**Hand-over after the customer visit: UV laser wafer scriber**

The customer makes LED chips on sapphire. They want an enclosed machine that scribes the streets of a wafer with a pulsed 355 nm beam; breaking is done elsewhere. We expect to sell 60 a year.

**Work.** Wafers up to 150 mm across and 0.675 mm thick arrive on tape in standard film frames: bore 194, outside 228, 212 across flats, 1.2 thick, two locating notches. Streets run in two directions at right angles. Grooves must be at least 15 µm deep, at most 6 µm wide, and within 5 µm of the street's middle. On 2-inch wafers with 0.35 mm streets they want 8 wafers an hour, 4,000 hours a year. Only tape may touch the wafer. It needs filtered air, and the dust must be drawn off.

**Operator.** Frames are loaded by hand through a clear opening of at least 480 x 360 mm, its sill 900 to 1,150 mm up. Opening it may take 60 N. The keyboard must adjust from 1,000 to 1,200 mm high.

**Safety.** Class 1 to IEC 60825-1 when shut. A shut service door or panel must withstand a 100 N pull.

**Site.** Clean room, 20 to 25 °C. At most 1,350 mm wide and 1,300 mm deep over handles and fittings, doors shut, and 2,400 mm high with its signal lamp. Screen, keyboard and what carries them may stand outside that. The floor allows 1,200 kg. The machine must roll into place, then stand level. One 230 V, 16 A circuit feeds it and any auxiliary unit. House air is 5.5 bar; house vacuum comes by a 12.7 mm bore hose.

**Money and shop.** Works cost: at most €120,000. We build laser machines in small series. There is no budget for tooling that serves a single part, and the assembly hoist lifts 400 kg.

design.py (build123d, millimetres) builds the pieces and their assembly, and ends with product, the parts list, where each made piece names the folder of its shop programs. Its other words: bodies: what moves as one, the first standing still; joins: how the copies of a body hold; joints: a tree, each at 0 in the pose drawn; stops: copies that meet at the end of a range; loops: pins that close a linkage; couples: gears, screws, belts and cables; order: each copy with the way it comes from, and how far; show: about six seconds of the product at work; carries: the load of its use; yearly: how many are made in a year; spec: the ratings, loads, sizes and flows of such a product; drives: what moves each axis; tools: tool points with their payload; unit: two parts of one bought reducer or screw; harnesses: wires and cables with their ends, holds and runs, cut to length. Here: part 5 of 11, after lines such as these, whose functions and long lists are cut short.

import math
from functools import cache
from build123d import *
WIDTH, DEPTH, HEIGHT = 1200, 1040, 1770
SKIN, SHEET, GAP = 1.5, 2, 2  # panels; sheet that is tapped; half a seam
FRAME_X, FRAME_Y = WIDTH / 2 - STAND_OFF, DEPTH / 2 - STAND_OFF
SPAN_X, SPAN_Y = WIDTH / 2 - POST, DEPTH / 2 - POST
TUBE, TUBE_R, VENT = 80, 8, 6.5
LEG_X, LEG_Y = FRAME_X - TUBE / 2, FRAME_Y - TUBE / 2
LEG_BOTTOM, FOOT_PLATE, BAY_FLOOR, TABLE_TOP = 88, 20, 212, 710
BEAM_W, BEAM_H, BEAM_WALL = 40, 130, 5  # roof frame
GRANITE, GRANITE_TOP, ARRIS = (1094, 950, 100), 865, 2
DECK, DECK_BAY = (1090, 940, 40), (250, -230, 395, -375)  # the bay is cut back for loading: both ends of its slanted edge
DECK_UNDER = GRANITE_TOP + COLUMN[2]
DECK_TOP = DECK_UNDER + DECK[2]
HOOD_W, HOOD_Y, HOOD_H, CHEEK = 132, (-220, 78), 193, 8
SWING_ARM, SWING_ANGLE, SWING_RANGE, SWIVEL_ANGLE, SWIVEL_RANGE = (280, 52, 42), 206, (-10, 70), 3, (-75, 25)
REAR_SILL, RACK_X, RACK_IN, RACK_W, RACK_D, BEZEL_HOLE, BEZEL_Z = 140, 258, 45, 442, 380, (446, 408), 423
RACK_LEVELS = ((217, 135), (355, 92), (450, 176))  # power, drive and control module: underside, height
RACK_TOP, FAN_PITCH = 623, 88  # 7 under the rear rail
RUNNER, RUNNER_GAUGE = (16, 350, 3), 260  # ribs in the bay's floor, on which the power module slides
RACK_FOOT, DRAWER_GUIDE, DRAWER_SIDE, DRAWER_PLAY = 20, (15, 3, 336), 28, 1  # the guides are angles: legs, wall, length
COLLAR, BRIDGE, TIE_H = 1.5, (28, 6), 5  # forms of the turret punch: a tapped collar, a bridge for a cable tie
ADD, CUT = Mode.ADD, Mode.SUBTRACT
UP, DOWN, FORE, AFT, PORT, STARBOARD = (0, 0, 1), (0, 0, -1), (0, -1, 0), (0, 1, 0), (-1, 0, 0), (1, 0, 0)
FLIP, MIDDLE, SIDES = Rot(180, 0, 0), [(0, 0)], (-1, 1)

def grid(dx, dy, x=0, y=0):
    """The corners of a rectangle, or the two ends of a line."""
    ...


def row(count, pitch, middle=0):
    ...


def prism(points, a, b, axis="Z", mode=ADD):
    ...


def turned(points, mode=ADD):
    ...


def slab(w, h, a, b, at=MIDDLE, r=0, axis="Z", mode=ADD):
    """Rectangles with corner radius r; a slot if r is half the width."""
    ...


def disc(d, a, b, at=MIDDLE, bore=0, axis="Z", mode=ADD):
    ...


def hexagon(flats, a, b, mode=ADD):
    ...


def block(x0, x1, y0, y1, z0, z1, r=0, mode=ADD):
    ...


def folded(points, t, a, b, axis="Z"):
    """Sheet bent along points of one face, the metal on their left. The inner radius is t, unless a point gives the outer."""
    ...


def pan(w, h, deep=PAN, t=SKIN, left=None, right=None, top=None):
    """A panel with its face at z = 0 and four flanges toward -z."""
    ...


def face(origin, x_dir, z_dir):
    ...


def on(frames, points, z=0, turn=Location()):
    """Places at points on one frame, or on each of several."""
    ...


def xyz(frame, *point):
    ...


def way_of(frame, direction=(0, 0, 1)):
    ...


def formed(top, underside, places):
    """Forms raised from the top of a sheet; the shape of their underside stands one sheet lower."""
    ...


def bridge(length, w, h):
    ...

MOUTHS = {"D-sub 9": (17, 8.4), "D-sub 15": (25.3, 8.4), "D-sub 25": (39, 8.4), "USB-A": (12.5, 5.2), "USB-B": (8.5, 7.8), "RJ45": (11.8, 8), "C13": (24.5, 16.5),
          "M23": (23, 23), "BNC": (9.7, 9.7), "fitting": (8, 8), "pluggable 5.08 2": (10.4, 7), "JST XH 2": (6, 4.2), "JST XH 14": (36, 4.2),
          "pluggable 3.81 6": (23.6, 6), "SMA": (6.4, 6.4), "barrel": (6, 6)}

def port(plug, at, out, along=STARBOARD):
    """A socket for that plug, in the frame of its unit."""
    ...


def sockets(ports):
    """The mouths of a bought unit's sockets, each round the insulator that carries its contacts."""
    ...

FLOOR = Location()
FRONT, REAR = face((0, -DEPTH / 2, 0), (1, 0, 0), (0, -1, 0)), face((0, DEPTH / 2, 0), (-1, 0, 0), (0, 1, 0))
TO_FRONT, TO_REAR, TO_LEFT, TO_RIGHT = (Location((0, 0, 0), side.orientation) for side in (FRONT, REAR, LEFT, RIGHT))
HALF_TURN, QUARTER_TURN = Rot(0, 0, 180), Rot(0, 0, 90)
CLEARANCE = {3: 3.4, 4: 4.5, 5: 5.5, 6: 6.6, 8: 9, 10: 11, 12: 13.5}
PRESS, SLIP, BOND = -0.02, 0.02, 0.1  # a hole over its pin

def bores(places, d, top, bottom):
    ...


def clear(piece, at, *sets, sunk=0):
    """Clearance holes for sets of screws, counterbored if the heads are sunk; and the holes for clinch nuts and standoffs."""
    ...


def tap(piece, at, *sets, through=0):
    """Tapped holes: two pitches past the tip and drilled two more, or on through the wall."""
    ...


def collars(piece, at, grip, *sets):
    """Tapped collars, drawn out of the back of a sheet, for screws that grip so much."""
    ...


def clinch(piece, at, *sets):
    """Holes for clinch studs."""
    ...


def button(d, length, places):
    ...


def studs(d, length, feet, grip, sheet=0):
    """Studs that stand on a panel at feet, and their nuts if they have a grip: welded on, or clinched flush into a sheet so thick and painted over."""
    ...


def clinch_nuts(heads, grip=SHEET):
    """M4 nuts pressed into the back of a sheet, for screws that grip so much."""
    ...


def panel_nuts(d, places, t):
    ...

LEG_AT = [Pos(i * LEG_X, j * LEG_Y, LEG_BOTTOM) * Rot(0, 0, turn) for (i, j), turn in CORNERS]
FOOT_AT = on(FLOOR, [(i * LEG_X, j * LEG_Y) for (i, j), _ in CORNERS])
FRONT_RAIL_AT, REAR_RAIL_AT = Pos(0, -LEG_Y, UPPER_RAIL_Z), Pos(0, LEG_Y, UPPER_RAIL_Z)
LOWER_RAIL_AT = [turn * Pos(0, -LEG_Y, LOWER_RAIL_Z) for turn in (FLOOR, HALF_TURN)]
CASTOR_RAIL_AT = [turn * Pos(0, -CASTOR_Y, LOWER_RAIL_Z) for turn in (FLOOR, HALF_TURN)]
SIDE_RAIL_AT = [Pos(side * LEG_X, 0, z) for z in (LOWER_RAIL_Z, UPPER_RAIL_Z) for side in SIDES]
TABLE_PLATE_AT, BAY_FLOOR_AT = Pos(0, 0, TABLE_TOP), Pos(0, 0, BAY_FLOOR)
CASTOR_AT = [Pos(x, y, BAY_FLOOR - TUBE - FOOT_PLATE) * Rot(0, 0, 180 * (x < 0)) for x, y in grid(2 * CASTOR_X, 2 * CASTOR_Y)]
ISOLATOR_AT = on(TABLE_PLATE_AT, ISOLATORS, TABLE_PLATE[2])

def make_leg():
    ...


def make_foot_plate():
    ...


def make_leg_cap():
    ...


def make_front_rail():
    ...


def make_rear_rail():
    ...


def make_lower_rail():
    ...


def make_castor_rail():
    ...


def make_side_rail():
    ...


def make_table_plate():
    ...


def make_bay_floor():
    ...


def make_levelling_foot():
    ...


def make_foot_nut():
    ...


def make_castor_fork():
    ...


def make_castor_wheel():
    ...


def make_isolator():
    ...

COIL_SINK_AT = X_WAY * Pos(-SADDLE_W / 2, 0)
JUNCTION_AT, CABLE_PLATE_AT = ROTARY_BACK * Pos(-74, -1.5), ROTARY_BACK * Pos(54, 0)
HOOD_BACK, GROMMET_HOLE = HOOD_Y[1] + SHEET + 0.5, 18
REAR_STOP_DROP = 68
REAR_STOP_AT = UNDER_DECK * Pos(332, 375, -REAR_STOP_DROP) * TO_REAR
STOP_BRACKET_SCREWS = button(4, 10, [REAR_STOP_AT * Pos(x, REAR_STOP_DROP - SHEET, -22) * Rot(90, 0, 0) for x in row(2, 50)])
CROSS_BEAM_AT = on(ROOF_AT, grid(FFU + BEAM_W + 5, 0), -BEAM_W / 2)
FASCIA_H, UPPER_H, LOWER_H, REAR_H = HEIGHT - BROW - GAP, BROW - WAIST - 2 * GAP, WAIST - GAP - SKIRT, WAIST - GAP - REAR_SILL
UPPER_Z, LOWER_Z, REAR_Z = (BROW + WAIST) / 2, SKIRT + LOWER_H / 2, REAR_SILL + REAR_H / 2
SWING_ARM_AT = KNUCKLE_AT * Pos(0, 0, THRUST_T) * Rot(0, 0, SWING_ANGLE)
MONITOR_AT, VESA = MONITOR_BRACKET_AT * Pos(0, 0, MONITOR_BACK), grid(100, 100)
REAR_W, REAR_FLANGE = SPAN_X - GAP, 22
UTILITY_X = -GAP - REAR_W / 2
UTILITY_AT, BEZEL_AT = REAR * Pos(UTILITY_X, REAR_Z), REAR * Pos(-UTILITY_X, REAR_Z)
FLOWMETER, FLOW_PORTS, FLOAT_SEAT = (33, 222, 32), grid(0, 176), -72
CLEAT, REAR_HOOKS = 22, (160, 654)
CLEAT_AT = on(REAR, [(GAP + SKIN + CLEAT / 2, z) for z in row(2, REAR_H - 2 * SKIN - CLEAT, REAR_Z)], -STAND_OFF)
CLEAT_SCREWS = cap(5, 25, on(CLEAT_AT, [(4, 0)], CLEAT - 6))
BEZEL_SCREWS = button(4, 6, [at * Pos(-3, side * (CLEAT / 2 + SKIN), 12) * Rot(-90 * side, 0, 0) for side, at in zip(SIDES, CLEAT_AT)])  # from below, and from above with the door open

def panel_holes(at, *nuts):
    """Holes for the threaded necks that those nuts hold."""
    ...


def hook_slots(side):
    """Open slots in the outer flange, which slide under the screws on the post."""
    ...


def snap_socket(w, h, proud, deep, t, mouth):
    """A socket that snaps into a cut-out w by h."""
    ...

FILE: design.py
def make_network_socket():
    return snap_socket(15, 18, 8, 22, SKIN, (MOUTHS["RJ45"], MIDDLE))


@cache
def make_flowmeter():
    with BuildPart() as p:
        w, h, d = FLOWMETER
        slab(w, h, 0, d, r=1.5)
        disc(12, -14, 0, FLOW_PORTS)
        disc(6, FLOW_PORTS[0][1] - 5, FLOAT_SEAT, [(0, d / 2)], axis="Y", mode=CUT)
        disc(9, FLOAT_SEAT, h / 2, [(0, d / 2)], axis="Y", mode=CUT)
        disc(12, h / 2 - 12, h / 2, [(0, d / 2)], axis="Y", mode=CUT)
        disc(8, -14, d / 2, FLOW_PORTS, mode=CUT)
        disc(8, d / 2, d, FLOW_PORTS[:1], mode=CUT)
        slab(10, 0.6, d - 0.3, d, [(0, y) for y in row(19, 6.5, 5)], mode=CUT)
    return p.part


@cache
def make_flowmeter_plug():
    with BuildPart() as p:
        turned([(0, -10), (6, -10), (6, 0), (13, 0), (13, 6, 4), (0, 6)])
    return p.part


@cache
def make_flowmeter_float():
    with BuildPart() as p:
        turned([(0, -4), (2.5, 0), (3.5, 0), (3.5, 9), (4.3, 11), (4.3, 12), (0, 12)])
    return p.part


@cache
def make_flowmeter_knob():
    with BuildPart() as p:
        turned([(0, -10), (4, -10), (4, 0), (10, 0), (10, 12), (13, 12), (13, 30, 2), (0, 30)])
    return p.part


def make_rack_bezel():
    with BuildPart() as p:
        pan(REAR_W, REAR_H, REAR_FLANGE)
        slab(*BEZEL_HOLE, -SKIN, 0, [(RACK_X - 1 + UTILITY_X, BEZEL_Z - REAR_Z)], r=SKIN, mode=CUT)
        clear(p, BEZEL_AT, BEZEL_SCREWS)
        hook_slots(1)
    return p.part


@cache
def make_bezel_liner():
    with BuildPart() as p:
        x, y = BEZEL_HOLE[0] / 2, BEZEL_HOLE[1] / 2
        folded([(-x, y), (x, y), (x, -y)], SKIN, 2 * SKIN - RACK_IN, 0)
    return p.part


@cache
def make_bezel_cleat():
    with BuildPart() as p:
        slab(CLEAT, CLEAT, 0, CLEAT)
        clear(p, CLEAT_AT, CLEAT_SCREWS, sunk=6)
        tap(p, CLEAT_AT, BEZEL_SCREWS)
    return p.part


# ================================================================ electrical rack and lower bay
RACK = REAR * Pos(RACK_X, 0, -RACK_IN)
POWER_AT, DRIVE_AT, CONTROLLER_AT = on(RACK, [(0, z) for z, _ in RACK_LEVELS])
LEVEL = Rot(-90, 0, 0)  # from a face to a shelf behind it: z up, y into the machine
SHELF_AT = [at * Pos(0, 0, -SHEET - back - RACK_D / 2) * LEVEL for at, back in ((POWER_AT, 0), (DRIVE_AT, 0), (CONTROLLER_AT, 18))]
RACK_CASE_AT = POWER_AT * Pos(0, 0, -SHEET)
# The power and drive modules are drawers. With the bezel and the left lower side panel off, two screws free each; all their leads have loops
# that let the drive module come 280 out to the rear, and the power module 370
DRAWER_GUIDE_AT = [SHELF_AT[k] * Pos(side * RACK_W / 2, (RACK_D - DRAWER_GUIDE[2]) / 2, z) * Rot(0, 0, 90 + side * 90) * turn
                   for k, z, turn in ((0, DRAWER_SIDE + DRAWER_PLAY, FLOOR), (1, 0, FLIP), (1, DRAWER_SIDE + DRAWER_PLAY, FLOOR)) for side in SIDES]
EDGE_GUARD_AT = [*on(SHELF_AT[1:], [(0, RACK_D / 2)]), RACK * Pos(0, RACK_TOP - SHEET, -SHEET - RACK_D - 20) * LEVEL]
FANS, FAN_HOLES = [(x, RACK_LEVELS[1][1] / 2) for x in row(5, FAN_PITCH)], [(-35.75, -35.75), (35.75, 35.75)]
FAN_AT, GUARD_WIRE = on(DRIVE_AT, FANS, -SHEET), 1.6
CHILLER_OUTLET, SERVICE_OUTLET, MAINS_INLET, LOOP_SOCKET, CHILLER_PORT = (-126, 105), (-126, 66), (-126, 26), (95, 35), (128, 35)
MAIN_BREAKER, BRANCH_BREAKERS, BREAKER_BACK = (-55, 70), [(-19, 70), (6, 70)], -56
PILOT_LAMPS = [(x, 101) for x in row(5, 19, 127)] + [(127, 115)]
RESET_AT, FAN_LAMP_AT, INLET_AT = on(POWER_AT, [(53, 102), (53, 36), MAINS_INLET])
START_AT, CHILLER_PORT_AT = CONTROLLER_AT * Pos(64, 79), POWER_AT * Pos(*CHILLER_PORT)
DIN_RAIL_AT = POWER_AT * Pos(-20, MAIN_BREAKER[1], BREAKER_BACK)
BREAKER_BRACKET_AT = POWER_AT * Pos(-20, SHEET, BREAKER_BACK - 7.5)
COVER_BLOCK = (26, 12, 16)
COVER_BLOCK_AT = [CONTROLLER_AT * Pos(side * RACK_W / 2, y, -SHEET) * Rot(0, 0, 90 - side * 90) for side in SIDES for y in (8, RACK_TOP - RACK_LEVELS[2][0] - 10)]
SUPPLY, SERVO, COMPUTER, LASER_SUPPLY, EAR_T = (115, 215, 50), (76, 130, 38), (400, 430, 177), (400, 430, 133), 4
SUPPLY_AT, SERVO_AT = on(SHELF_AT[0], grid(260, 0, 0, 55), SHEET), on(SHELF_AT[1], [(x, -60) for x in row(5, 84)], SHEET)
RELAY, RELAY_AT = (90, 100, 90), SHELF_AT[2] * Pos(-132.5, -20, SHEET)
MAINS_FILTER, MAINS_FILTER_AT = (50, 50, 40), SHELF_AT[0] * Pos(0, -30, SHEET)
CONTACTOR, TERMINALS, TERMINAL_PITCH, TERMINAL_ROWS, TERMINAL_H, DIN_H = (45, 58, 52), 18, 5, 32, 30, 7.5
TERMINAL_RAIL_AT = [SHELF_AT[0] * Pos(0, 100, SHEET + DIN_H) * QUARTER_TURN, SHELF_AT[2] * Pos(60, 90, SHEET + DIN_H)]  # mains, control
CONTACTOR_AT, STRIP_AT = TERMINAL_RAIL_AT[0] * Pos(-47.5, 0), [TERMINAL_RAIL_AT[0] * Pos(23, 0), TERMINAL_RAIL_AT[1]]
JUMPER_ROWS, JUMPER_TOOTH = 8, 2  # the terminals have two rows of jumper shafts, one for the lives and one for the neutrals
JUMPERS = {"Live jumper-1": (0, -1, (4, 7, 10)), "Neutral jumper-1": (0, 1, (2, 5, 8, 11)), "Switched jumper-1": (0, -1, (13, 16)), "Switched jumper-2": (0, 1, (14, 17)),  # strip, row, terminals
           "Control jumper-1": (1, -1, (1, 12, 16)), "Control jumper-2": (1, 1, (2, 13, 17))}
JUMPER_AT = [STRIP_AT[k] * Pos(row(TERMINALS, TERMINAL_PITCH)[poles[0] - 1], side * JUMPER_ROWS / 2, TERMINAL_H) for k, side, poles in JUMPERS.values()]
COMPUTER_AT, LASER_SUPPLY_AT = on(BAY_FLOOR_AT, grid(500, 0, 0, -185), SHEET)
SERVICE_KEY_X = 220  # behind the right lower door, over the laser's supply
SERVICE_KEY_AT = Pos(SERVICE_KEY_X, -LEG_Y - 22, TABLE_TOP - TUBE - REAR_STOP_DROP) * TO_FRONT
COMPUTER_PORTS, LASER_SUPPLY_PORTS = ({name: port(plug, (x, way[1] * case[1] / 2, z), way) for name, plug, x, z, way in ports} for case, ports in (
    (COMPUTER, [("io", "D-sub 25", -75, 60, FORE), ("grabber", "D-sub 15", -15, 60, FORE), ("bus", "RJ45", 130, 80, FORE), ("network", "RJ45", 175, 80, FORE),
                ("serial", "D-sub 9", 80, 30, FORE), ("panel", "USB-A", -120, 140, FORE), ("video", "D-sub 15", 60, 140, FORE), ("console", "USB-A", 110, 140, FORE), ("monitor", "barrel", 15, 140, FORE)]),
    (LASER_SUPPLY, [("mains", "C13", -150, 100, AFT), ("diodes", "M23", 150, 90, AFT), ("switch", "BNC", 100, 90, AFT), ("serial", "D-sub 9", -150, 30, FORE),
                    ("interlock", "D-sub 9", 50, 90, AFT), ("gate", "BNC", -60, 90, AFT)])))
COMPUTER_PORTS["mains"] = port("C13", (110, COMPUTER[1] / 2, 100), AFT, UP)  # it stands on end, and takes an angled plug
DRIVE_PORTS = {"servo": port("D-sub 25", (0, SERVO[1] / 2, 20), AFT), "stepper": port("D-sub 9", (0, SERVO[1] / 2, 31), AFT), "gate": port("SMA", (-24, SERVO[1] / 2, 33), AFT),
               **{name: port(plug, (x, y, SERVO[2]), UP) for name, plug, x, y in (
                   ("supply", "pluggable 5.08 2", 0, 52), ("logic", "pluggable 3.81 6", 0, 0), ("fan", "JST XH 2", 0, -55), ("bus in", "RJ45", -20, -50), ("bus out", "RJ45", 20, -50))}}
LOGIC_PORTS = {"lamps": port("JST XH 14", (0, -SUPPLY[1] / 2, 38), FORE)}
SUPPLY_TERMINALS, RELAY_PITCH = (28, 25, 9.5), 3.5  # mains on one side and output on the other: aside, height, pitch
RELAY_ROWS = {name: (module * RELAY[0] / 4, *place) for module, rows in (  # on its two modules: end, height, terminals
    (1, {"panel": (1, 20, 12), "rear stop": (1, 40, 4), "shutter": (1, 60, 5), "front stop": (1, 80, 4), "feed": (-1, 30, 7), "start": (-1, 70, 2)}),
    (-1, {"drives": (1, 20, 6), "key": (1, 40, 4), "laser": (1, 60, 6), "leak": (1, 80, 3)})) for name, place in rows.items()}


def ear_holes(size):
    return grid(size[0] - 30, size[1] + 14)[::3]


SHELF_SCREWS = button(4, 6, [at * Pos(side * (RACK_W / 2 + SHEET), y, 20) * Rot(0, 90 * side, 0) for side, shelves in ((-1, SHELF_AT[2:]), (1, SHELF_AT)) for at in shelves for y in row(2, 200)])
RACK_FLOOR_SCREWS = button(4, 6, on(SHELF_AT[0], [*grid(0, 280, -RACK_W / 2 - 17, 30), (RACK_W / 2 - 11, RACK_D / 2 + 10)], SHEET - RUNNER[2]))
COVER_BLOCK_SCREWS = button(4, 10, [at * Pos(SHEET, 0, -COVER_BLOCK[2] / 2) * Rot(0, 90, 0) for at in COVER_BLOCK_AT])
COVER_SCREWS = button(5, 10, on(COVER_BLOCK_AT, [(-18, 0)], SHEET))
FAN_STUDS = studs(4, 35, on(FAN_AT, FAN_HOLES, 0, FLIP), 25 + GUARD_WIRE)
INLET_SCREWS, PORT_SCREWS = button(3, 6, on(INLET_AT, grid(45, 0), 3)), button(3, 6, on(CHILLER_PORT_AT, grid(25, 0), 1))
RESET_NUT, FAN_LAMP_NUT, START_NUT = panel_nuts(16, RESET_AT, SHEET), panel_nuts(8, FAN_LAMP_AT, SHEET), panel_nuts(22, START_AT, SHEET)
DIN_HOLES = grid(124, 0)
DIN_RAIL_SCREWS, RAIL_STUDS = button(4, 6, on(DIN_RAIL_AT, DIN_HOLES, 1 - DIN_H)), [studs(4, 8, on(at, DIN_HOLES, -DIN_H), 1, SHEET) for at in TERMINAL_RAIL_AT]
DIN_RAIL_NUTS = clinch_nuts(DIN_RAIL_SCREWS.places, 1)
MAINS_FILTER_SCREWS = button(4, 8, on(MAINS_FILTER_AT, grid(0, MAINS_FILTER[1] + 14), EAR_T))
BREAKER_STUDS = studs(4, 10, [BREAKER_BRACKET_AT * Pos(x, 0, -36) * LEVEL for x in row(2, 100)], SHEET, SHEET)
SUPPLY_SCREWS, SERVO_SCREWS = button(4, 8, on(SUPPLY_AT, ear_holes(SUPPLY), EAR_T)), button(4, 8, on(SERVO_AT, grid(0, SERVO[1] + 14), EAR_T))
RELAY_SCREWS = button(4, 8, on(RELAY_AT, grid(0, RELAY[1] + 14), EAR_T))
BAY_UNIT_SCREWS = button(4, 8, on([COMPUTER_AT, LASER_SUPPLY_AT], ear_holes(COMPUTER), EAR_T))
KEY_BRACKET_SCREWS = button(4, 10, [SERVICE_KEY_AT * REAR_STOP_AT.inverse() * at for at in STOP_BRACKET_SCREWS.places])
SERVICE_KEY_NUT = panel_nuts(22, SERVICE_KEY_AT, SHEET)


def make_rack_case():
    with BuildPart() as p:
        x, top, floor = RACK_W / 2 + SHEET, RACK_TOP - RACK_LEVELS[0][0], -RUNNER[2]
        folded([(x - RACK_FOOT, floor), (x, floor), (x, top), (-x, top), (-x, 10)], SHEET, -RACK_D - 20, 0)
        tie_slots("Rack case-1", RACK_CASE_AT, SHEET)
        clear(p, RACK_CASE_AT, SHELF_SCREWS, COVER_BLOCK_SCREWS, RACK_FLOOR_SCREWS)
    return p.part


def make_rack_foot():
    with BuildPart() as p:  # lapped on the case's inner wall, which is kept short to pass the brake's ram
        x, floor = RACK_W / 2 + 2 * SHEET, SHEET - RUNNER[2]
        folded([(-x, 30), (-x, floor), (-x - RACK_FOOT, floor)], SHEET, -RACK_D - 20, 0)
        clear(p, RACK_CASE_AT, RACK_FLOOR_SCREWS)
    return p.part


@cache
def make_drawer_guide():
    with BuildPart() as p:
        leg, t, length = DRAWER_GUIDE
        prism([(0, 0), (leg, 0), (leg, t), (t, t), (t, leg), (0, leg)], -length / 2, length / 2, "Y")
    return p.part


def shelf(piece, name, at, *unit_screws, play=DRAWER_PLAY):
    """A shelf of the rack, with its tapped collars and its bridges for cable ties"""
    x = RACK_W / 2
    folded([(play - x, DRAWER_SIDE), (play - x, 0), (x, 0), (x, DRAWER_SIDE)], SHEET, -RACK_D / 2, RACK_D / 2, "Y")
    collars(piece, at, SHEET, SHELF_SCREWS)
    collars(piece, at, EAR_T, *unit_screws)
    tie_bridges(name, at)


def make_power_shelf():
    with BuildPart() as p:
        shelf(p, "Power shelf-1", SHELF_AT[0], SUPPLY_SCREWS, MAINS_FILTER_SCREWS)
        clinch(p, SHELF_AT[0], BREAKER_STUDS, RAIL_STUDS[0])
    return p.part


def make_drive_shelf():
    with BuildPart() as p:
        shelf(p, "Drive shelf-1", SHELF_AT[1], SERVO_SCREWS)
    return p.part


def make_control_shelf():
    with BuildPart() as p:
        shelf(p, "Control shelf-1", SHELF_AT[2], RELAY_SCREWS, play=0)
        clinch(p, SHELF_AT[2], RAIL_STUDS[1])
    return p.part


@cache
def make_edge_guard():
    with BuildPart() as p:  # where cables cross the rack's edges
        half = RACK_W / 2 - DRAWER_GUIDE[0] - 2
        prism([(-8, -1.2, 1), (1.5, -1.2, 2), (1.5, SHEET + 1.2, 2), (-8, SHEET + 1.2, 1)], -half, half, "X")
        block(-half, half, -8, 0, 0, SHEET, mode=CUT)
    return p.part


def rack_face(level):
    block(-RACK_W / 2, RACK_W / 2, 0, RACK_LEVELS[level][1], -SHEET, 0, r=1)

def make_power_face():
    with BuildPart() as p:
        rack_face(0)
        slab(3, 35, -SHEET, 0, [(side * x, y) for side in SIDES for x in row(5, 6, 201) for y in (46, 100)], r=1.5, mode=CUT)
        for w, h, at in ((25, 27, [CHILLER_OUTLET]), (34, 27, [SERVICE_OUTLET]), (34, 26, [MAINS_INLET]), (8, 12, [LOOP_SOCKET]), (18, 10, [CHILLER_PORT]),
                         (36.4, 45.4, [MAIN_BREAKER]), (18.4, 45.4, BRANCH_BREAKERS)):
            slab(w + 0.2, h + 0.2, -SHEET, 0, at, mode=CUT)
        disc(5, -SHEET, 0, PILOT_LAMPS, mode=CUT)
        panel_holes(POWER_AT, RESET_NUT, FAN_LAMP_NUT)
        tap(p, POWER_AT, INLET_SCREWS, PORT_SCREWS, through=1)
    return p.part


def make_fan_face():
    with BuildPart() as p:
        rack_face(1)
        disc(83, -SHEET, 0, FANS, mode=CUT)
    return p.part


def make_controller_cover():
    with BuildPart() as p:
        rack_face(2)
        panel_holes(CONTROLLER_AT, START_NUT)
        clear(p, CONTROLLER_AT, COVER_SCREWS)
    return p.part


@cache
def make_cover_block():
    with BuildPart() as p:
        w, h, d = COVER_BLOCK
        block(-w, 0, -h / 2, h / 2, -d, 0)
        tap(p, COVER_BLOCK_AT, COVER_BLOCK_SCREWS)
        tap(p, COVER_BLOCK_AT, COVER_SCREWS, through=d)
    return p.part


@cache
def make_rack_fan():
    with BuildPart() as p:
        slab(80, 80, -25, 0, r=4)
        disc(76, -25, 0, bore=32, mode=CUT)
        with Locations((0, 0, -12)), PolarLocations(26.5, 7):
            Box(24, 20, 1.2, rotation=(40, 0, 0))
        disc(CLEARANCE[4], -25, 0, grid(71.5, 71.5), mode=CUT)
    return p.part


@cache
def make_fan_guard():
    with BuildPart() as p:
        disc(24, 0, 2.4)
        for d in (36, 49, 62, 75):
            disc(d + 1.5, 1, 2.4, bore=d - 1.5)
        with Locations((0, 0, GUARD_WIRE / 2)), PolarLocations(26, 4, 45):
            Box(30, GUARD_WIRE, GUARD_WIRE)
        with Locations((0, 0, -GUARD_WIRE / 2)), PolarLocations(43, 4, 45):
            Box(8, GUARD_WIRE, GUARD_WIRE)
        disc(9, -GUARD_WIRE, 0, grid(71.5, 71.5), bore=5.8)
    return p.part


def make_chiller_outlet():
    return snap_socket(25, 27, 3, 22, SHEET, ((2.2, 5), [(-7, -2), (0, 3), (7, -2)]))


def make_service_outlet():
    return snap_socket(34, 27, 3, 26, SHEET, ((6, 2.2), [(-6.5, -4), (0, 4), (6.5, -4)]))


def make_interlock_socket():
    return snap_socket(8, 12, 9, 14, SHEET, ((3, 3), grid(0, 5)))


def make_mains_inlet():
    with BuildPart() as p:
        slab(55, 33, 0, 3, r=5)
        slab(34, 26, -24, 0)
        slab(29, 21, -18, 3, r=3, mode=CUT)
        clear(p, INLET_AT, INLET_SCREWS)
    return p.part


def make_mains_plug():
    with BuildPart() as p:
        slab(29, 21, -17, 3, r=3)
        slab(33, 25, 3, 34, r=5)
        turned([(0, 34), (10, 34), (7, 60), (0, 60)])
    return p.part


def make_chiller_port():
    with BuildPart() as p:
        slab(31, 12.5, 0, 1, r=1.5)
        slab(18, 10, -10, 0)
        prism([(-9, 4.5, 2), (-7.5, -4.5, 2), (7.5, -4.5, 2), (9, 4.5, 2)], 1, 7)
        prism([(-8.4, 4, 1.5), (-7.1, -4, 1.5), (7.1, -4, 1.5), (8.4, 4, 1.5)], 1.5, 7, mode=CUT)
        clear(p, CHILLER_PORT_AT, PORT_SCREWS)
    return p.part


@cache
def make_pilot_lamp():
    with BuildPart() as p:
        turned([(0, -12), (2.4, -12), (2.4, -5), (2.8, -SHEET - 0.1), (2.45, -SHEET - 0.1), (2.45, 0), (3.2, 0), (3.2, 3, 2), (0, 3)])
    return p.part


def make_reset_button():
    with BuildPart() as p:
        slab(22, 22, 0, 10, r=2)
        slab(19, 19, 3, 10, r=1, mode=CUT)
        turned([(0, -28), (7, -28), (7, -12), (8, -12), (8, 4), (6, 4), (6, 8, 1), (0, 8)])
    return p.part


def make_fan_lamp():
    with BuildPart() as p:
        turned([(0, -14), (4, -14), (4, 0), (7, 0), (6, 3), (4.5, 3), (4.5, 6, 2), (0, 6)])
    return p.part


def make_start_button():
    with BuildPart() as p:
        turned([(0, -34), (10, -34), (10, -14), (11, -14), (11, 0), (14.5, 0), (14.5, 9, 1.5), (11.5, 9), (11.5, 11, 1), (0, 11)])
    return p.part


def make_service_key_switch():
    with BuildPart() as p:
        turned([(0, -34), (10, -34), (10, -14), (11, -14), (11, 0), (14.5, 0), (14.5, 9, 1.5), (9, 9), (9, 14, 1), (0, 14)])
        slab(2, 9, 2, 14, mode=CUT)
    return p.part


def make_breaker_bracket():
    with BuildPart() as p:
        folded([(90, 0), (0, 0), (0, -46)], SHEET, -70, 70, "X")
        slab(CLEARANCE[4], 28, 0, SHEET, grid(100, 0, 0, -25), r=3, axis="Y", mode=CUT)  # slides up to the face
        clear(p, BREAKER_BRACKET_AT, DIN_RAIL_NUTS)
    return p.part


def make_din_rail():
    with BuildPart() as p:  # EN 60715
        half = [(13.5, -7.5), (13.5, -1), (17.5, -1), (17.5, 0), (12.5, 0), (12.5, -6.5)]
        prism(half + [(-y, z) for y, z in half[::-1]], -70, 70, "X")
        clear(p, DIN_RAIL_AT, DIN_RAIL_SCREWS)
    return p.part


def din_clip(w, z=0):
    """The groove by which a unit w wide clips over a 35 mm DIN rail whose top is at z."""
    half = [(17.55, 0), (17.55, -1.05), (16.8, -1.05), (18, -5)]
    prism([(side * y, z + down) for side in SIDES for y, down in half[::side]], -w / 2, w / 2, "X", CUT)


def make_contactor():
    with BuildPart() as p:
        w, d, h = CONTACTOR
        slab(w, d, -5, h, r=2)
        din_clip(w)
        disc(3.6, h - 8, h, grid(10, d - 18) + [(x, 0) for x in row(4, TERMINAL_PITCH)], mode=CUT)
    return p.part


@cache
def make_terminal_strip():
    with BuildPart() as p:
        w = TERMINALS * TERMINAL_PITCH + 4
        prism([(-25, -5), (25, -5), (25, TERMINAL_H - 8), (21, TERMINAL_H), (-21, TERMINAL_H), (-25, TERMINAL_H - 8)], -w / 2, w / 2, "X")
        din_clip(w)
        slab(0.4, 50, TERMINAL_H - 8, TERMINAL_H, [(x, 0) for x in row(TERMINALS + 1, TERMINAL_PITCH)], mode=CUT)
        disc(3.6, TERMINAL_H - 8, TERMINAL_H, [(x, y) for x in row(TERMINALS, TERMINAL_PITCH) for y in row(2, TERMINAL_ROWS)], mode=CUT)
        slab(JUMPER_TOOTH, JUMPER_TOOTH, TERMINAL_H - 8, TERMINAL_H, [(x, y) for x in row(TERMINALS, TERMINAL_PITCH) for y in row(2, JUMPER_ROWS)], mode=CUT)
    return p.part


def jumper(name):
    with BuildPart() as p:  # an insulated comb, its other teeth broken out
        bridged = JUMPERS[name][2]
        teeth = [((k - bridged[0]) * TERMINAL_PITCH, 0) for k in bridged]
        block(-2, teeth[-1][0] + 2, -2, 2, 0, 4)
        slab(JUMPER_TOOTH, JUMPER_TOOTH, -7, 0, teeth)
    return p.part


def make_live_jumper():
    return jumper("Live jumper-1")


def make_neutral_jumper():
    return jumper("Neutral jumper-1")


@cache
def make_switched_jumper():
    return jumper("Switched jumper-1")


@cache
def make_control_jumper():
    return jumper("Control jumper-1")


def make_mains_filter():
    with BuildPart() as p:
        w, d, h = MAINS_FILTER
        slab(20, d + 28, 0, EAR_T, r=6)
        slab(w, d, 0, h, r=4)
        clear(p, MAINS_FILTER_AT, MAINS_FILTER_SCREWS)
    return p.part


def breaker(poles):
    with BuildPart() as p:
        w = 18 * poles
        slab(w, 82, BREAKER_BACK - 5, -12)
        slab(w, 45, -12, 6)
        slab(6, 3, 5, 6, [(x, -3) for x in row(poles, 18)], mode=CUT)  # windows that show the contacts' state
        for a, b in ((-41, -31), (31, 41)):  # spring clamps, two at each end of a pole, with their release slots: no screws to tighten
            clamps = [x for pole in row(poles, 18) for x in row(2, 5, pole)]
            disc(4, a, b, [(x, -40) for x in clamps], axis="Y", mode=CUT)
            slab(3.5, 2.5, a, b, [(x, -47) for x in clamps], axis="Y", mode=CUT)
        din_clip(w, BREAKER_BACK)
    return p.part


def toggle(poles):
    with BuildPart() as p:
        prism([(2, 6), (14, 6), (19, 15, 1.5), (13, 17, 1.5)], 1.5 - 9 * poles, 9 * poles - 1.5, "X")
    return p.part


def make_main_breaker():
    return breaker(2)


def make_main_toggle():
    return toggle(2)


@cache
def make_branch_breaker():
    return breaker(1)


@cache
def make_branch_toggle():
    return toggle(1)


def cased_unit(size, at, screws):
    """A case with vents in its top and a mounting ear at each end."""
    with BuildPart() as p:
        w, d, h = size
        slab(w, d + 28, 0, EAR_T, r=3)
        slab(w, d, EAR_T, h, r=2)
        slab(0.6 * w, 4, h - 2, h, [(0, y) for y in row(8, d / 12)], mode=CUT)
        clear(p, at, screws)
    return p.part


def power_supply(mains_side, ports):
    with BuildPart() as p:
        (x, z, pitch), back = SUPPLY_TERMINALS, SUPPLY[1] / 2
        clamps = row(3, pitch, mains_side * x) + row(2, pitch, -mains_side * x)
        add(cased_unit(SUPPLY, SUPPLY_AT, SUPPLY_SCREWS))
        slab(5, 5, back - 10, back, [(u, z) for u in clamps], axis="Y", mode=CUT)
        disc(5.5, z + 8, SUPPLY[2], [(u, back - 6) for u in clamps], mode=CUT)  # for the screwdriver
        sockets(ports)
    return p.part


def make_logic_supply():
    return power_supply(-1, LOGIC_PORTS)


def make_motor_supply():
    return power_supply(1, {})


@cache
def make_axis_drive():
    with BuildPart() as p:
        w, d, h = SERVO
        add(cased_unit(SERVO, SERVO_AT, SERVO_SCREWS))
        slab(16, 4, -d / 2, d / 2, [(x, z) for x in row(2, w) for z in row(4, 7, h / 2 + 1)], axis="Y", mode=CUT)  # fins, along the fan's draught
        sockets(DRIVE_PORTS)
    return p.part


def make_safety_relay():
    with BuildPart() as p:
        add(cased_unit(RELAY, RELAY_AT, RELAY_SCREWS))
        for middle, side, z, count in RELAY_ROWS.values():
            y = side * RELAY[1] / 2
            slab(2.5, 3, y - 8, y + 8, [(x, z) for x in row(count, RELAY_PITCH, middle)], axis="Y", mode=CUT)
    return p.part


def make_computer():
    with BuildPart() as p:
        front = -COMPUTER[1] / 2
        add(cased_unit(COMPUTER, COMPUTER_AT, BAY_UNIT_SCREWS))
        slab(4, 90, front, front + 2, [(x, 70) for x in row(8, 8, -150)], r=2, axis="Y", mode=CUT)
        for d in row(4, 24, 76):
            disc(d, -front - 2, -front, grid(130, 0, -60, 90), bore=d - 16, axis="Y", mode=CUT)
        sockets(COMPUTER_PORTS)
    return p.part


def make_laser_supply():
    with BuildPart() as p:
        front = -LASER_SUPPLY[1] / 2
        add(cased_unit(LASER_SUPPLY, LASER_SUPPLY_AT, BAY_UNIT_SCREWS))
        slab(100, 40, front, front + 2, [(-90, 90)], r=2, axis="Y", mode=CUT)
        slab(4, 90, front, front + 2, [(x, 68) for x in row(16, 10, 90)], r=2, axis="Y", mode=CUT)
        sockets(LASER_SUPPLY_PORTS)
    return p.part


# ================================================================ valve manifold and debris filter
# Vacuum comes into the left gallery. That feeds the extraction valve, and by the regulator on the services panel the chuck valve, behind which a switch sees that the wafer is held.
# Air comes through the filter-regulator into the right gallery. That feeds the nozzle's purge valve, and through a throttle the mirror housing.
MANIFOLD, MANIFOLD_UP, SUPPLY_Z, WORK_Z, GALLERY_END, STATION, PIPE_SPARE = (180, 40, 64), 136, 18, 45, 22, 60, 2.5  # the regulator's bowl has 56 to drop
CAVITY, CAVITY_DEPTHS = (16, 1, 10), (10, 28, 37)  # a valve's thread, pitch and seat; depths of thread, chamber and seat
PIPE = {6: (9.73, 0.907, 8.8, 7), 12: (13.16, 1.337, 11.8, 9), 16: (16.66, 1.337, 15.3, 9)}  # G1/8, G1/4 and G3/8 of ISO 228, by tube: thread, pitch, drill, length
VALVE_PORTS = {"extraction": (-STATION, WORK_Z, 12), "vacuum": (-31, SUPPLY_Z, 16), "mirror": (31, SUPPLY_Z, 6),  # place and tube
               "to regulator": (-STATION, SUPPLY_Z, 6), "from regulator": (0, SUPPLY_Z, 6), "chuck": (0, WORK_Z, 6), "purge": (STATION, WORK_Z, 6)}
FITTINGS, FITTING_L = dict(zip(VALVE_PORTS, ("Fitting 12-1", "Fitting 16-1", "Throttle fitting-1", *(f"Fitting 6-{k}" for k in range(1, 5))))), 20
DEBRIS_FILTER, FILTER_OUTLET = (100, 190), (58, 55)  # diameter, height; its outlet: out, up
DEBRIS_FILTER_AT, MANIFOLD_AT = BAY_FLOOR_AT * Pos(120, 250, SHEET), BAY_FLOOR_AT * Pos(310, 250, SHEET + MANIFOLD_UP)
MANIFOLD_BACK = MANIFOLD_AT * Pos(0, -MANIFOLD[1] / 2) * TO_FRONT
FITTING_AT = {name: MANIFOLD_AT * Pos(x, MANIFOLD[1] / 2, z) * TO_REAR for name, (x, z, _) in VALVE_PORTS.items()}
VALVE_AT, VACUUM_SWITCH_AT = on(MANIFOLD_AT, [(0, 0), (STATION, 0), (-STATION, 0)], MANIFOLD[2]), MANIFOLD_BACK * Pos(0, WORK_Z)  # chuck, purge, extraction
GALLERY_PLUG_AT, AIR_REGULATOR_AT = (MANIFOLD_AT * Pos(side * MANIFOLD[0] / 2, 0, SUPPLY_Z) * turn for side, turn in zip(SIDES, (TO_LEFT, TO_RIGHT)))

DRAIN, DRAIN_HOLE = xyz(AIR_REGULATOR_AT, 0, -98, 26), 14  # a tube takes the bowl's water through the floor
MANIFOLD_SCREWS = button(5, 10, on(MANIFOLD_BACK, grid(90, 0, 0, 9), SHEET))
MANIFOLD_STAND_SCREWS = button(4, 6, on(MANIFOLD_AT, grid(120, 0, 0, -45), SHEET - MANIFOLD_UP))
DEBRIS_FILTER_SCREWS = button(4, 8, on(DEBRIS_FILTER_AT, grid(DEBRIS_FILTER[0] + 18, 0), EAR_T))


def pipe_port(at, tube, deep):
    """A port in the manifold for that tube's fitting, drilled so deep."""
    d, _, drill, length = PIPE[tube]
    bores([MANIFOLD_AT.inverse() * at], d, 0, -length - PIPE_SPARE)
    bores([MANIFOLD_AT.inverse() * at], drill, 0, -deep)


def make_valve_manifold():
    with BuildPart() as p:
        (length, w, h), (d, pitch, seat_d) = MANIFOLD, CAVITY
        stations = [(x, 0) for x in row(3, STATION)]
        slab(length, w, 0, h)
        for bore, deep in zip((d, d - pitch, seat_d, seat_d - 0.2, 8), (*CAVITY_DEPTHS, CAVITY_DEPTHS[-1] + 2, h - SUPPLY_Z)):
            disc(bore, h - deep, h, stations, mode=CUT)
        for at in (GALLERY_PLUG_AT, AIR_REGULATOR_AT):
            pipe_port(at, 12, length / 2 - GALLERY_END)
        for name, (_, _, tube) in VALVE_PORTS.items():
            pipe_port(FITTING_AT[name], tube, w / 2 + 10 * (name == "from regulator"))
        pipe_port(VACUUM_SWITCH_AT, 6, w / 2)
        tap(p, MANIFOLD_AT, MANIFOLD_SCREWS)
    return p.part


def make_manifold_stand():
    with BuildPart() as p:
        back = -MANIFOLD[1] / 2
        folded([(back - 50, -MANIFOLD_UP), (back, -MANIFOLD_UP), (back, 30)], SHEET, -75, 75, "X")
        tie_slots("Manifold stand-1", MANIFOLD_AT, SHEET)
        clear(p, MANIFOLD_AT, MANIFOLD_SCREWS, MANIFOLD_STAND_SCREWS)
    return p.part


@cache
def make_solenoid_valve():
    with BuildPart() as p:
        (d, _, seat_d), (threaded, chamber, seated) = CAVITY, CAVITY_DEPTHS
        disc(d, 1 - threaded, 0)
        disc(seat_d - 2 * SLIP, 1 - seated, 0)
        hexagon(22, 0, 6)
        slab(30, 34, 6, 38, r=4)
        disc(14, 38, 44)
        disc(3, 40, 44, mode=CUT)  # vents the work port when the valve is shut
        disc(7, 1 - seated, -threaded - 4, mode=CUT)
        disc(6, -d / 2, d / 2, [(0, -(threaded + chamber) / 2)], axis="Y", mode=CUT)
    return p.part


def nipple(tube, flats):
    """The pipe thread that goes with a tube, under a hexagon."""
    disc(PIPE[tube][0], -PIPE[tube][3], 0)
    hexagon(flats, 0, 6)


def push_in_fitting(tube, flats, bore):
    with BuildPart() as p:
        nipple(tube, flats)
        turned([(0, 6), (flats / 2 - 0.5, 6), (flats / 2 - 0.5, FITTING_L - 3), (tube / 2 + 1, FITTING_L - 3), (tube / 2 + 1, FITTING_L - 1.5), (0, FITTING_L - 1.5)])
        disc(flats - 1, FITTING_L - 1.5, FITTING_L)
        disc(bore, -PIPE[tube][3], FITTING_L, mode=CUT)
        disc(0.75 * tube, 3, FITTING_L, mode=CUT)
        if tube > 6:
            slab(tube, 0.6, FITTING_L - 3, FITTING_L - 1, [(0, y) for y in row(3, tube / 5)])  # strainer
    return p.part


@cache
def make_fitting_6():
    return push_in_fitting(6, 13, 4)


def make_fitting_12():
    return push_in_fitting(12, 19, 8)


def make_fitting_16():
    return push_in_fitting(16, 24, 11)


def make_throttle_fitting():
    return push_in_fitting(6, 13, 0.5)


def make_gallery_plug():
    with BuildPart() as p:
        nipple(12, 17)
    return p.part


def make_vacuum_switch():
    with BuildPart() as p:
        nipple(6, 14)
        slab(18, 18, 6, 40, r=2)
        disc(3, -PIPE[6][3], 4, mode=CUT)
    return p.part


def make_air_regulator():
    with BuildPart() as p:
        middle = [(0, 26)]
        nipple(12, 17)
        slab(40, 40, 6, 46, r=3)
        for d, a, b in ((10, -98, -88), (34, -88, -20), (32, 20, 44), (28, 44, 66)):  # drain, bowl, bonnet, knob
            disc(d, a, b, middle, axis="Y")
        disc(27, 20, 28, middle, axis="X")  # gauge
        disc(12, 46, 58)
        disc(4, -PIPE[12][3], 58, mode=CUT)
    return p.part


def make_debris_filter():
    with BuildPart() as p:
        (d, h), (out, up) = DEBRIS_FILTER, FILTER_OUTLET
        slab(d + 32, 40, 0, EAR_T, r=6)
        turned([(0, 0), (d / 2, 0), (d / 2, h - 45), (d / 2 + 3, h - 45), (d / 2 + 3, h - 18, 10), (12, h - 18), (12, h), (6, h), (6, h - 30), (0, h - 30)])
        slab(16, 8, h - 70, h - 32, grid(0, d + 4), r=2)  # the lid's clips
        disc(20, 0, out, [(0, up)], axis="Y")
        disc(9, d / 4, out, [(0, up)], axis="Y", mode=CUT)
        slab(14, 1, h - 30, h - 1)  # vanes
        slab(1, 11, d / 4, out - 1, [(0, up)], axis="Y")
        clear(p, DEBRIS_FILTER_AT, DEBRIS_FILTER_SCREWS)
    return p.part


# ================================================================ what holds and ends the cables and hoses
GRANITE_SIDE, GRANITE_MID, STAGE_CABLE, CLIP_H = GRANITE[0] / 2, GRANITE_TOP - GRANITE[2] / 2 + 25, 10, 8
SHELF_TOPS, COMPUTER_TOP, DECK_MID = [z + SHEET for z, _ in RACK_LEVELS], BAY_FLOOR + SHEET + COMPUTER[2], DECK_UNDER + DECK[2] / 2
TIES = {  # host, place, way of the bundle, way out of the host
    "stage 1": ("Optics deck-1", (-300, 305, DECK_UNDER), PORT, DOWN),
    "stage 2": ("Optics deck-1", (-490, 305, DECK_UNDER), PORT, DOWN),
    "stage 3": ("Granite base-1", (-GRANITE_SIDE, 305, GRANITE_MID), DOWN, PORT),
    "stage 4": ("Rack case-1", (-430, 110, RACK_TOP), FORE, UP),
    "stage 5": ("Drive shelf-1", (-300, 118, SHELF_TOPS[1]), AFT, UP),
    "y 1": ("Optics deck-1", (-480, -250, DECK_UNDER), PORT, DOWN),
    "y 2": ("Granite base-1", (-GRANITE_SIDE, -115, GRANITE_MID), DOWN, PORT),
    "y 3": ("Drive shelf-1", (-426, 118, SHELF_TOPS[1]), AFT, UP),
    "box": ("Optics deck-1", (300, 290, DECK_TOP), PORT, UP),
    "head 1": ("Optics deck-1", (-170, 120, DECK_TOP), PORT, UP),
    "head 2": ("Optics deck-1", (-450, 100, DECK_TOP), PORT, UP),
    "head 3": ("Optics deck-1", (-DECK[0] / 2, 100, DECK_MID), DOWN, PORT),
    "head 4": ("Granite base-1", (-GRANITE_SIDE, 100, GRANITE_MID), DOWN, PORT),
    "deck 1": ("Optics deck-1", (-90, 320, DECK_TOP), PORT, UP),
    "deck 2": ("Optics deck-1", (-400, 345, DECK_TOP), PORT, UP),
    "deck edge": ("Optics deck-1", (-DECK[0] / 2, 360, DECK_MID), DOWN, PORT),
    "deck 3": ("Granite base-1", (-GRANITE_SIDE, 360, GRANITE_MID), DOWN, PORT),
    "deck 4": ("Rack case-1", (-132, 110, RACK_TOP), FORE, UP),
    "deck 5": ("Drive shelf-1", (-132, 118, SHELF_TOPS[1]), AFT, UP),
    "chuck": ("Optics deck-1", (-110, -190, DECK_UNDER), AFT, DOWN),
    "hose 1": ("Optics deck-1", (-230, 55, DECK_UNDER), PORT, DOWN),
    "hose 2": ("Optics deck-1", (-480, 55, DECK_UNDER), PORT, DOWN),
    "hose 3": ("Granite base-1", (-GRANITE_SIDE, -40, GRANITE_MID), DOWN, PORT),
    "hose 4": ("Table plate-1", (-300, -40, TABLE_TOP), STARBOARD, DOWN),
    "hose 5": ("Table plate-1", (40, -40, TABLE_TOP), STARBOARD, DOWN),
    "purge": ("Granite base-1", (GRANITE_SIDE, 400, GRANITE_MID), DOWN, STARBOARD),
    "console 1": ("Table plate-1", (-300, -250, TABLE_TOP), PORT, DOWN),
    "console 2": ("Swing arm-1", xyz(SWING_ARM_AT, 110, -SWING_ARM[1] / 2, 19), way_of(SWING_ARM_AT * Rot(0, 20, 0)), way_of(SWING_ARM_AT, FORE)),
    "console 3": ("Monitor-1", xyz(MONITOR_AT, 76, -15, 0), way_of(MONITOR_AT, AFT), way_of(MONITOR_AT, DOWN)),
    "panel": ("Power shelf-1", (-325, 380, SHELF_TOPS[0]), FORE, UP),
    "lane": ("Power shelf-1", (-315, 200, SHELF_TOPS[0]), FORE, UP),
    "inlet earth": ("Motor supply-1", xyz(SUPPLY_AT[0], -6, -85, SUPPLY[2]), FORE, UP),
    "branch": ("Logic supply-1", xyz(SUPPLY_AT[1], -42, -85, SUPPLY[2]), AFT, UP),
    "frame earth": ("Power shelf-1", (-296, 118, SHELF_TOPS[0]), FORE, UP),
    "cords": ("Motor supply-1", xyz(SUPPLY_AT[0], 14, 79, SUPPLY[2]), way_of(Rot(0, 0, -30), STARBOARD), UP),
    "48 V out": ("Motor supply-1", xyz(SUPPLY_AT[0], -42, 82, SUPPLY[2]), AFT, UP),
    "24 V out": ("Logic supply-1", xyz(SUPPLY_AT[1], 42, 82, SUPPLY[2]), AFT, UP),
    "relay shelf": ("Control shelf-1", (-190, 100, SHELF_TOPS[2]), AFT, UP),
    "24 V": ("Control shelf-1", (-450, 100, SHELF_TOPS[2]), AFT, UP),
    "48 V": ("Drive shelf-1", (-58, 130, SHELF_TOPS[1]), AFT, UP),
    "enable": ("Control shelf-1", (-90, 100, SHELF_TOPS[2]), FORE, UP),
    "enable in": ("Drive shelf-1", (-104, 118, SHELF_TOPS[1]), AFT, UP),
    "bus in": ("Drive shelf-1", (-81, 118, SHELF_TOPS[1]), FORE, UP),
    "gate 1": ("Drive shelf-1", (-240, 118, SHELF_TOPS[1]), FORE, UP),
    "gate 2": ("Laser supply-1", (90, -10, BAY_FLOOR + SHEET + LASER_SUPPLY[2]), STARBOARD, UP),
    "bus": ("Computer-1", (-120, -350, COMPUTER_TOP), FORE, UP),
    "net 0": ("Bay floor-1", (140, 415, BAY_FLOOR + SHEET), PORT, UP),
    "net 1": ("Bay floor-1", (40, 410, BAY_FLOOR + SHEET), PORT, UP),
    "net 2": ("Bay floor-1", (18, 170, BAY_FLOOR + SHEET), FORE, UP),
    "net 3": ("Bay floor-1", (18, -105, BAY_FLOOR + SHEET), FORE, UP),
    "net 4": ("Bay floor-1", (18, -380, BAY_FLOOR + SHEET), FORE, UP),
    "camera": ("Optics deck-1", (-370, 170, DECK_TOP), PORT, UP),
    "lights": ("Optics deck-1", (-165, 170, DECK_TOP), AFT, UP),
    "lamp lead": ("Camera cheek-1", (CHEEK - HOOD_W / 2, -110, DECK_TOP + 22), AFT, STARBOARD),
    "photodiode": ("Optics deck-1", (-110, 170, DECK_TOP), AFT, UP),
    "io 1": ("Optics deck-1", (-DECK[0] / 2, 230, DECK_MID), DOWN, PORT),
    "io 2": ("Granite base-1", (-GRANITE_SIDE, 230, GRANITE_MID), DOWN, PORT),
    "io 3": ("Rack case-1", (-310, 110, RACK_TOP), FORE, UP),
    "io rack": ("Rack case-1", (-270, 110, RACK_TOP), FORE, UP),
    "io 4": ("Computer-1", (-300, -350, COMPUTER_TOP), FORE, UP),
    "fan 1": ("Short roof beam-1", (BEAM_W - FRAME_X, 220, 1700), AFT, STARBOARD),
    "fan 2": ("Corner post-2", (-FRAME_X, SPAN_Y - 8, 1520), DOWN, STARBOARD),
    "fan 3": ("Corner post-2", (-FRAME_X, SPAN_Y - 8, 900), DOWN, STARBOARD),
    "fan 4": ("Rack case-1", (-456, 200, RACK_TOP), FORE, UP),
    "fan 5": ("Logic supply-1", xyz(SUPPLY_AT[1], -14, 79, SUPPLY[2]), way_of(Rot(0, 0, 30), STARBOARD), UP),
    "laser 1": ("Granite base-1", (-150, 275, GRANITE_TOP), STARBOARD, UP),
    "laser 2": ("Granite base-1", (330, 295, GRANITE_TOP), STARBOARD, UP),
    "laser 3": ("Side rail-4", (LEG_X - 16, 270, TABLE_TOP), PORT, UP),
    "bay 1": ("Table plate-1", (300, 40, TABLE_TOP), PORT, DOWN),
    "bay 2": ("Table plate-1", (0, 20, TABLE_TOP), PORT, DOWN),
    "key": ("Table plate-1", (SERVICE_KEY_X, -230, TABLE_TOP), AFT, DOWN),
    "valves": ("Manifold stand-1", xyz(MANIFOLD_BACK, -55, -20, SHEET), STARBOARD, FORE),
    "stop 1": ("Control panel-1", (-470, SKIN - DEPTH / 2, 900), DOWN, AFT),
    "stop bend": ("Control panel-1", (-470, SKIN - DEPTH / 2, 800), DOWN, AFT),
    "usb": ("Front rail-1", (-400, TUBE - FRAME_Y, 660), DOWN, AFT),
    "serial": ("Bay floor-1", (-28, -458, BAY_FLOOR + SHEET), STARBOARD, UP),
    "stop 2": ("Side rail-3", (TUBE - FRAME_X, -330, 655), AFT, STARBOARD),
    "stop 3": ("Side rail-3", (TUBE - FRAME_X, -130, 655), AFT, STARBOARD),
    "door 1": ("Front door-1", (-100, SKIN - DEPTH / 2, 1520), STARBOARD, AFT),
    "door 2": ("Front door-1", (440, SKIN - DEPTH / 2, 1470), DOWN, AFT),
    "roof 1": ("Front roof beam-1", (440, BEAM_W - FRAME_Y, 1655), UP, AFT),
    "roof 2": ("Front roof beam-1", (50, BEAM_W - FRAME_Y, 1705), PORT, AFT),
    "roof 3": ("Cross beam-1", xyz(CROSS_BEAM_AT[0], 0, -260, -BEAM_W / 2), AFT, DOWN),
    "roof 4": ("Cross beam-1", xyz(CROSS_BEAM_AT[0], 0, 200, -BEAM_W / 2), AFT, DOWN),
    "roof 5": ("Short roof beam-1", (BEAM_W - FRAME_X, 370, 1745), FORE, STARBOARD),
    "roof 6": ("Front roof beam-1", (-265, BEAM_W - FRAME_Y, 1660), PORT, AFT),
    "drop 1": ("Front roof beam-1", (-410, BEAM_W - FRAME_Y, 1655), DOWN, AFT),
    "drop 2": ("Optics deck-1", (-420, -290, DECK_TOP), AFT, UP),
    "drop 3": ("Optics deck-1", (-320, 40, DECK_TOP), AFT, UP),
    "drop 4": ("Optics deck-1", (-215, 210, DECK_TOP), STARBOARD, UP),
    "lintel 1": ("Rear roof beam-1", (100, FRAME_Y - BEAM_W, 1655), PORT, FORE),
    "lintel 2": ("Rear roof beam-1", (-170, FRAME_Y - BEAM_W, 1655), PORT, FORE),
}
TIE_AT = {name: face(*tie[1:]) for name, tie in TIES.items()}
LANCED, SLOTTED = ("Bay floor-1", "Power shelf-1", "Drive shelf-1", "Control shelf-1"), ("Table plate-1", "Rack case-1", "Manifold stand-1")  # these need no stuck-on mounts
TIE_MOUNTS = {name: f"Tie mount-{k + 1}" for k, name in enumerate(name for name, tie in TIES.items() if tie[0] not in LANCED + SLOTTED)}
CLIP_AT = [face((x, y, DECK_UNDER), way, DOWN) for x, y, way in ((0, 250, PORT), (-130, 200, PORT), (-365, -160, FORE))]  # X, theta and Y cable
GROMMET_L = 12
STAGE_GROMMET_AT = [JUNCTION_AT * Pos(-26, 0, 23), CABLE_PLATE_AT * Pos(10, 0, SHEET), COIL_SINK_AT * Pos(-70, 30, 15) * TO_LEFT]
CLIP_SCREWS = button(4, 10, on(CLIP_AT, [(0, 14)], 2))


def tie_places(host, at):
    return [at.inverse() * TIE_AT[name] for name, tie in TIES.items() if tie[0] == host]


def tie_bridges(host, at):
    top, underside = (bridge(BRIDGE[0] - side * SHEET * math.tan(math.pi / 8), BRIDGE[1], TIE_H) for side in SIDES)
    formed(top, underside, tie_places(host, at))

def tie_slots(host, at, t):
    """Two slots for each cable tie, which goes round the web between them."""
    with BuildSketch(*on(tie_places(host, at), grid(0, 2 * max(t, 5)))) as slots:
        RectangleRounded(10, max(t, 4), 1.5)
    extrude(slots.sketch, -t, mode=CUT)


@cache
def make_tie_mount():
    with BuildPart() as p:
        slab(28, 28, 0, 1.5, r=2)
        slab(10, 8, 1.5, TIE_H)
        slab(5.2, 8, 1.5, 3.3, mode=CUT)
    return p.part


@cache
def make_cable_clip():
    with BuildPart() as p:
        disc(2 * CLIP_H - 2, -6, 6, [(0, CLIP_H)], bore=STAGE_CABLE, axis="X")
        block(-6, 6, 0, 20, 0, 2)
        clear(p, CLIP_AT, CLIP_SCREWS)
    return p.part


@cache
def make_stage_grommet():
    with BuildPart() as p:
        bore, lip = STAGE_CABLE / 2 - 0.2, -SHEET - 2.5  # it grips the jacket, and its lip locks behind the wall
        turned([(bore, lip), (6.8, lip), (8.5, -SHEET - 1), (8.5, -SHEET), (7.2, -SHEET), (7.2, 0), (9.5, 0), (9.5, 3), (7, GROMMET_L), (bore, GROMMET_L)])
    return p.part


@cache
def make_deck_grommet():
    with BuildPart() as p:
        neck = GROMMET_HOLE / 2 + 0.2
        turned([(4.3, -SHEET - 2), (neck - 0.7, -SHEET - 2), (neck + 0.8, -SHEET), (neck, -SHEET), (neck, 0), (neck + 2.3, 0), (neck + 2.3, 2.5, 1.5), (4.3, 2.5)])
    return p.part


if __name__ == "__main__":
    assembly = Compound(children=[
        *[at * make_leg() for at in LEG_AT],  # Leg
        *[at * make_foot_plate() for at in on(LEG_AT, MIDDLE, -FOOT_PLATE) + CASTOR_AT],  # Foot plate
        *[at * make_leg_cap() for at in on(LEG_AT, MIDDLE, TABLE_TOP - LEG_BOTTOM)],  # Leg cap
        FRONT_RAIL_AT * make_front_rail(),  # Front rail-1
        REAR_RAIL_AT * make_rear_rail(),  # Rear rail-1
        *[at * make_lower_rail() for at in LOWER_RAIL_AT],  # Lower rail
        *[at * make_castor_rail() for at in CASTOR_RAIL_AT],  # Castor rail
        *[at * make_side_rail() for at in SIDE_RAIL_AT],  # Side rail
        TABLE_PLATE_AT * make_table_plate(),  # Table plate-1
        BAY_FLOOR_AT * make_bay_floor(),  # Bay floor-1
        *[at * make_levelling_foot() for at in FOOT_AT],  # Levelling foot
        *[at * make_foot_nut() for at in on(FOOT_AT, MIDDLE, LEG_BOTTOM - FOOT_PLATE - 10)],  # Foot nut
        *[at * make_castor_fork() for at in CASTOR_AT],  # Castor fork
        *[at * make_castor_wheel() for at in CASTOR_AT],  # Castor wheel
        *[at * make_isolator() for at in ISOLATOR_AT],  # Isolator
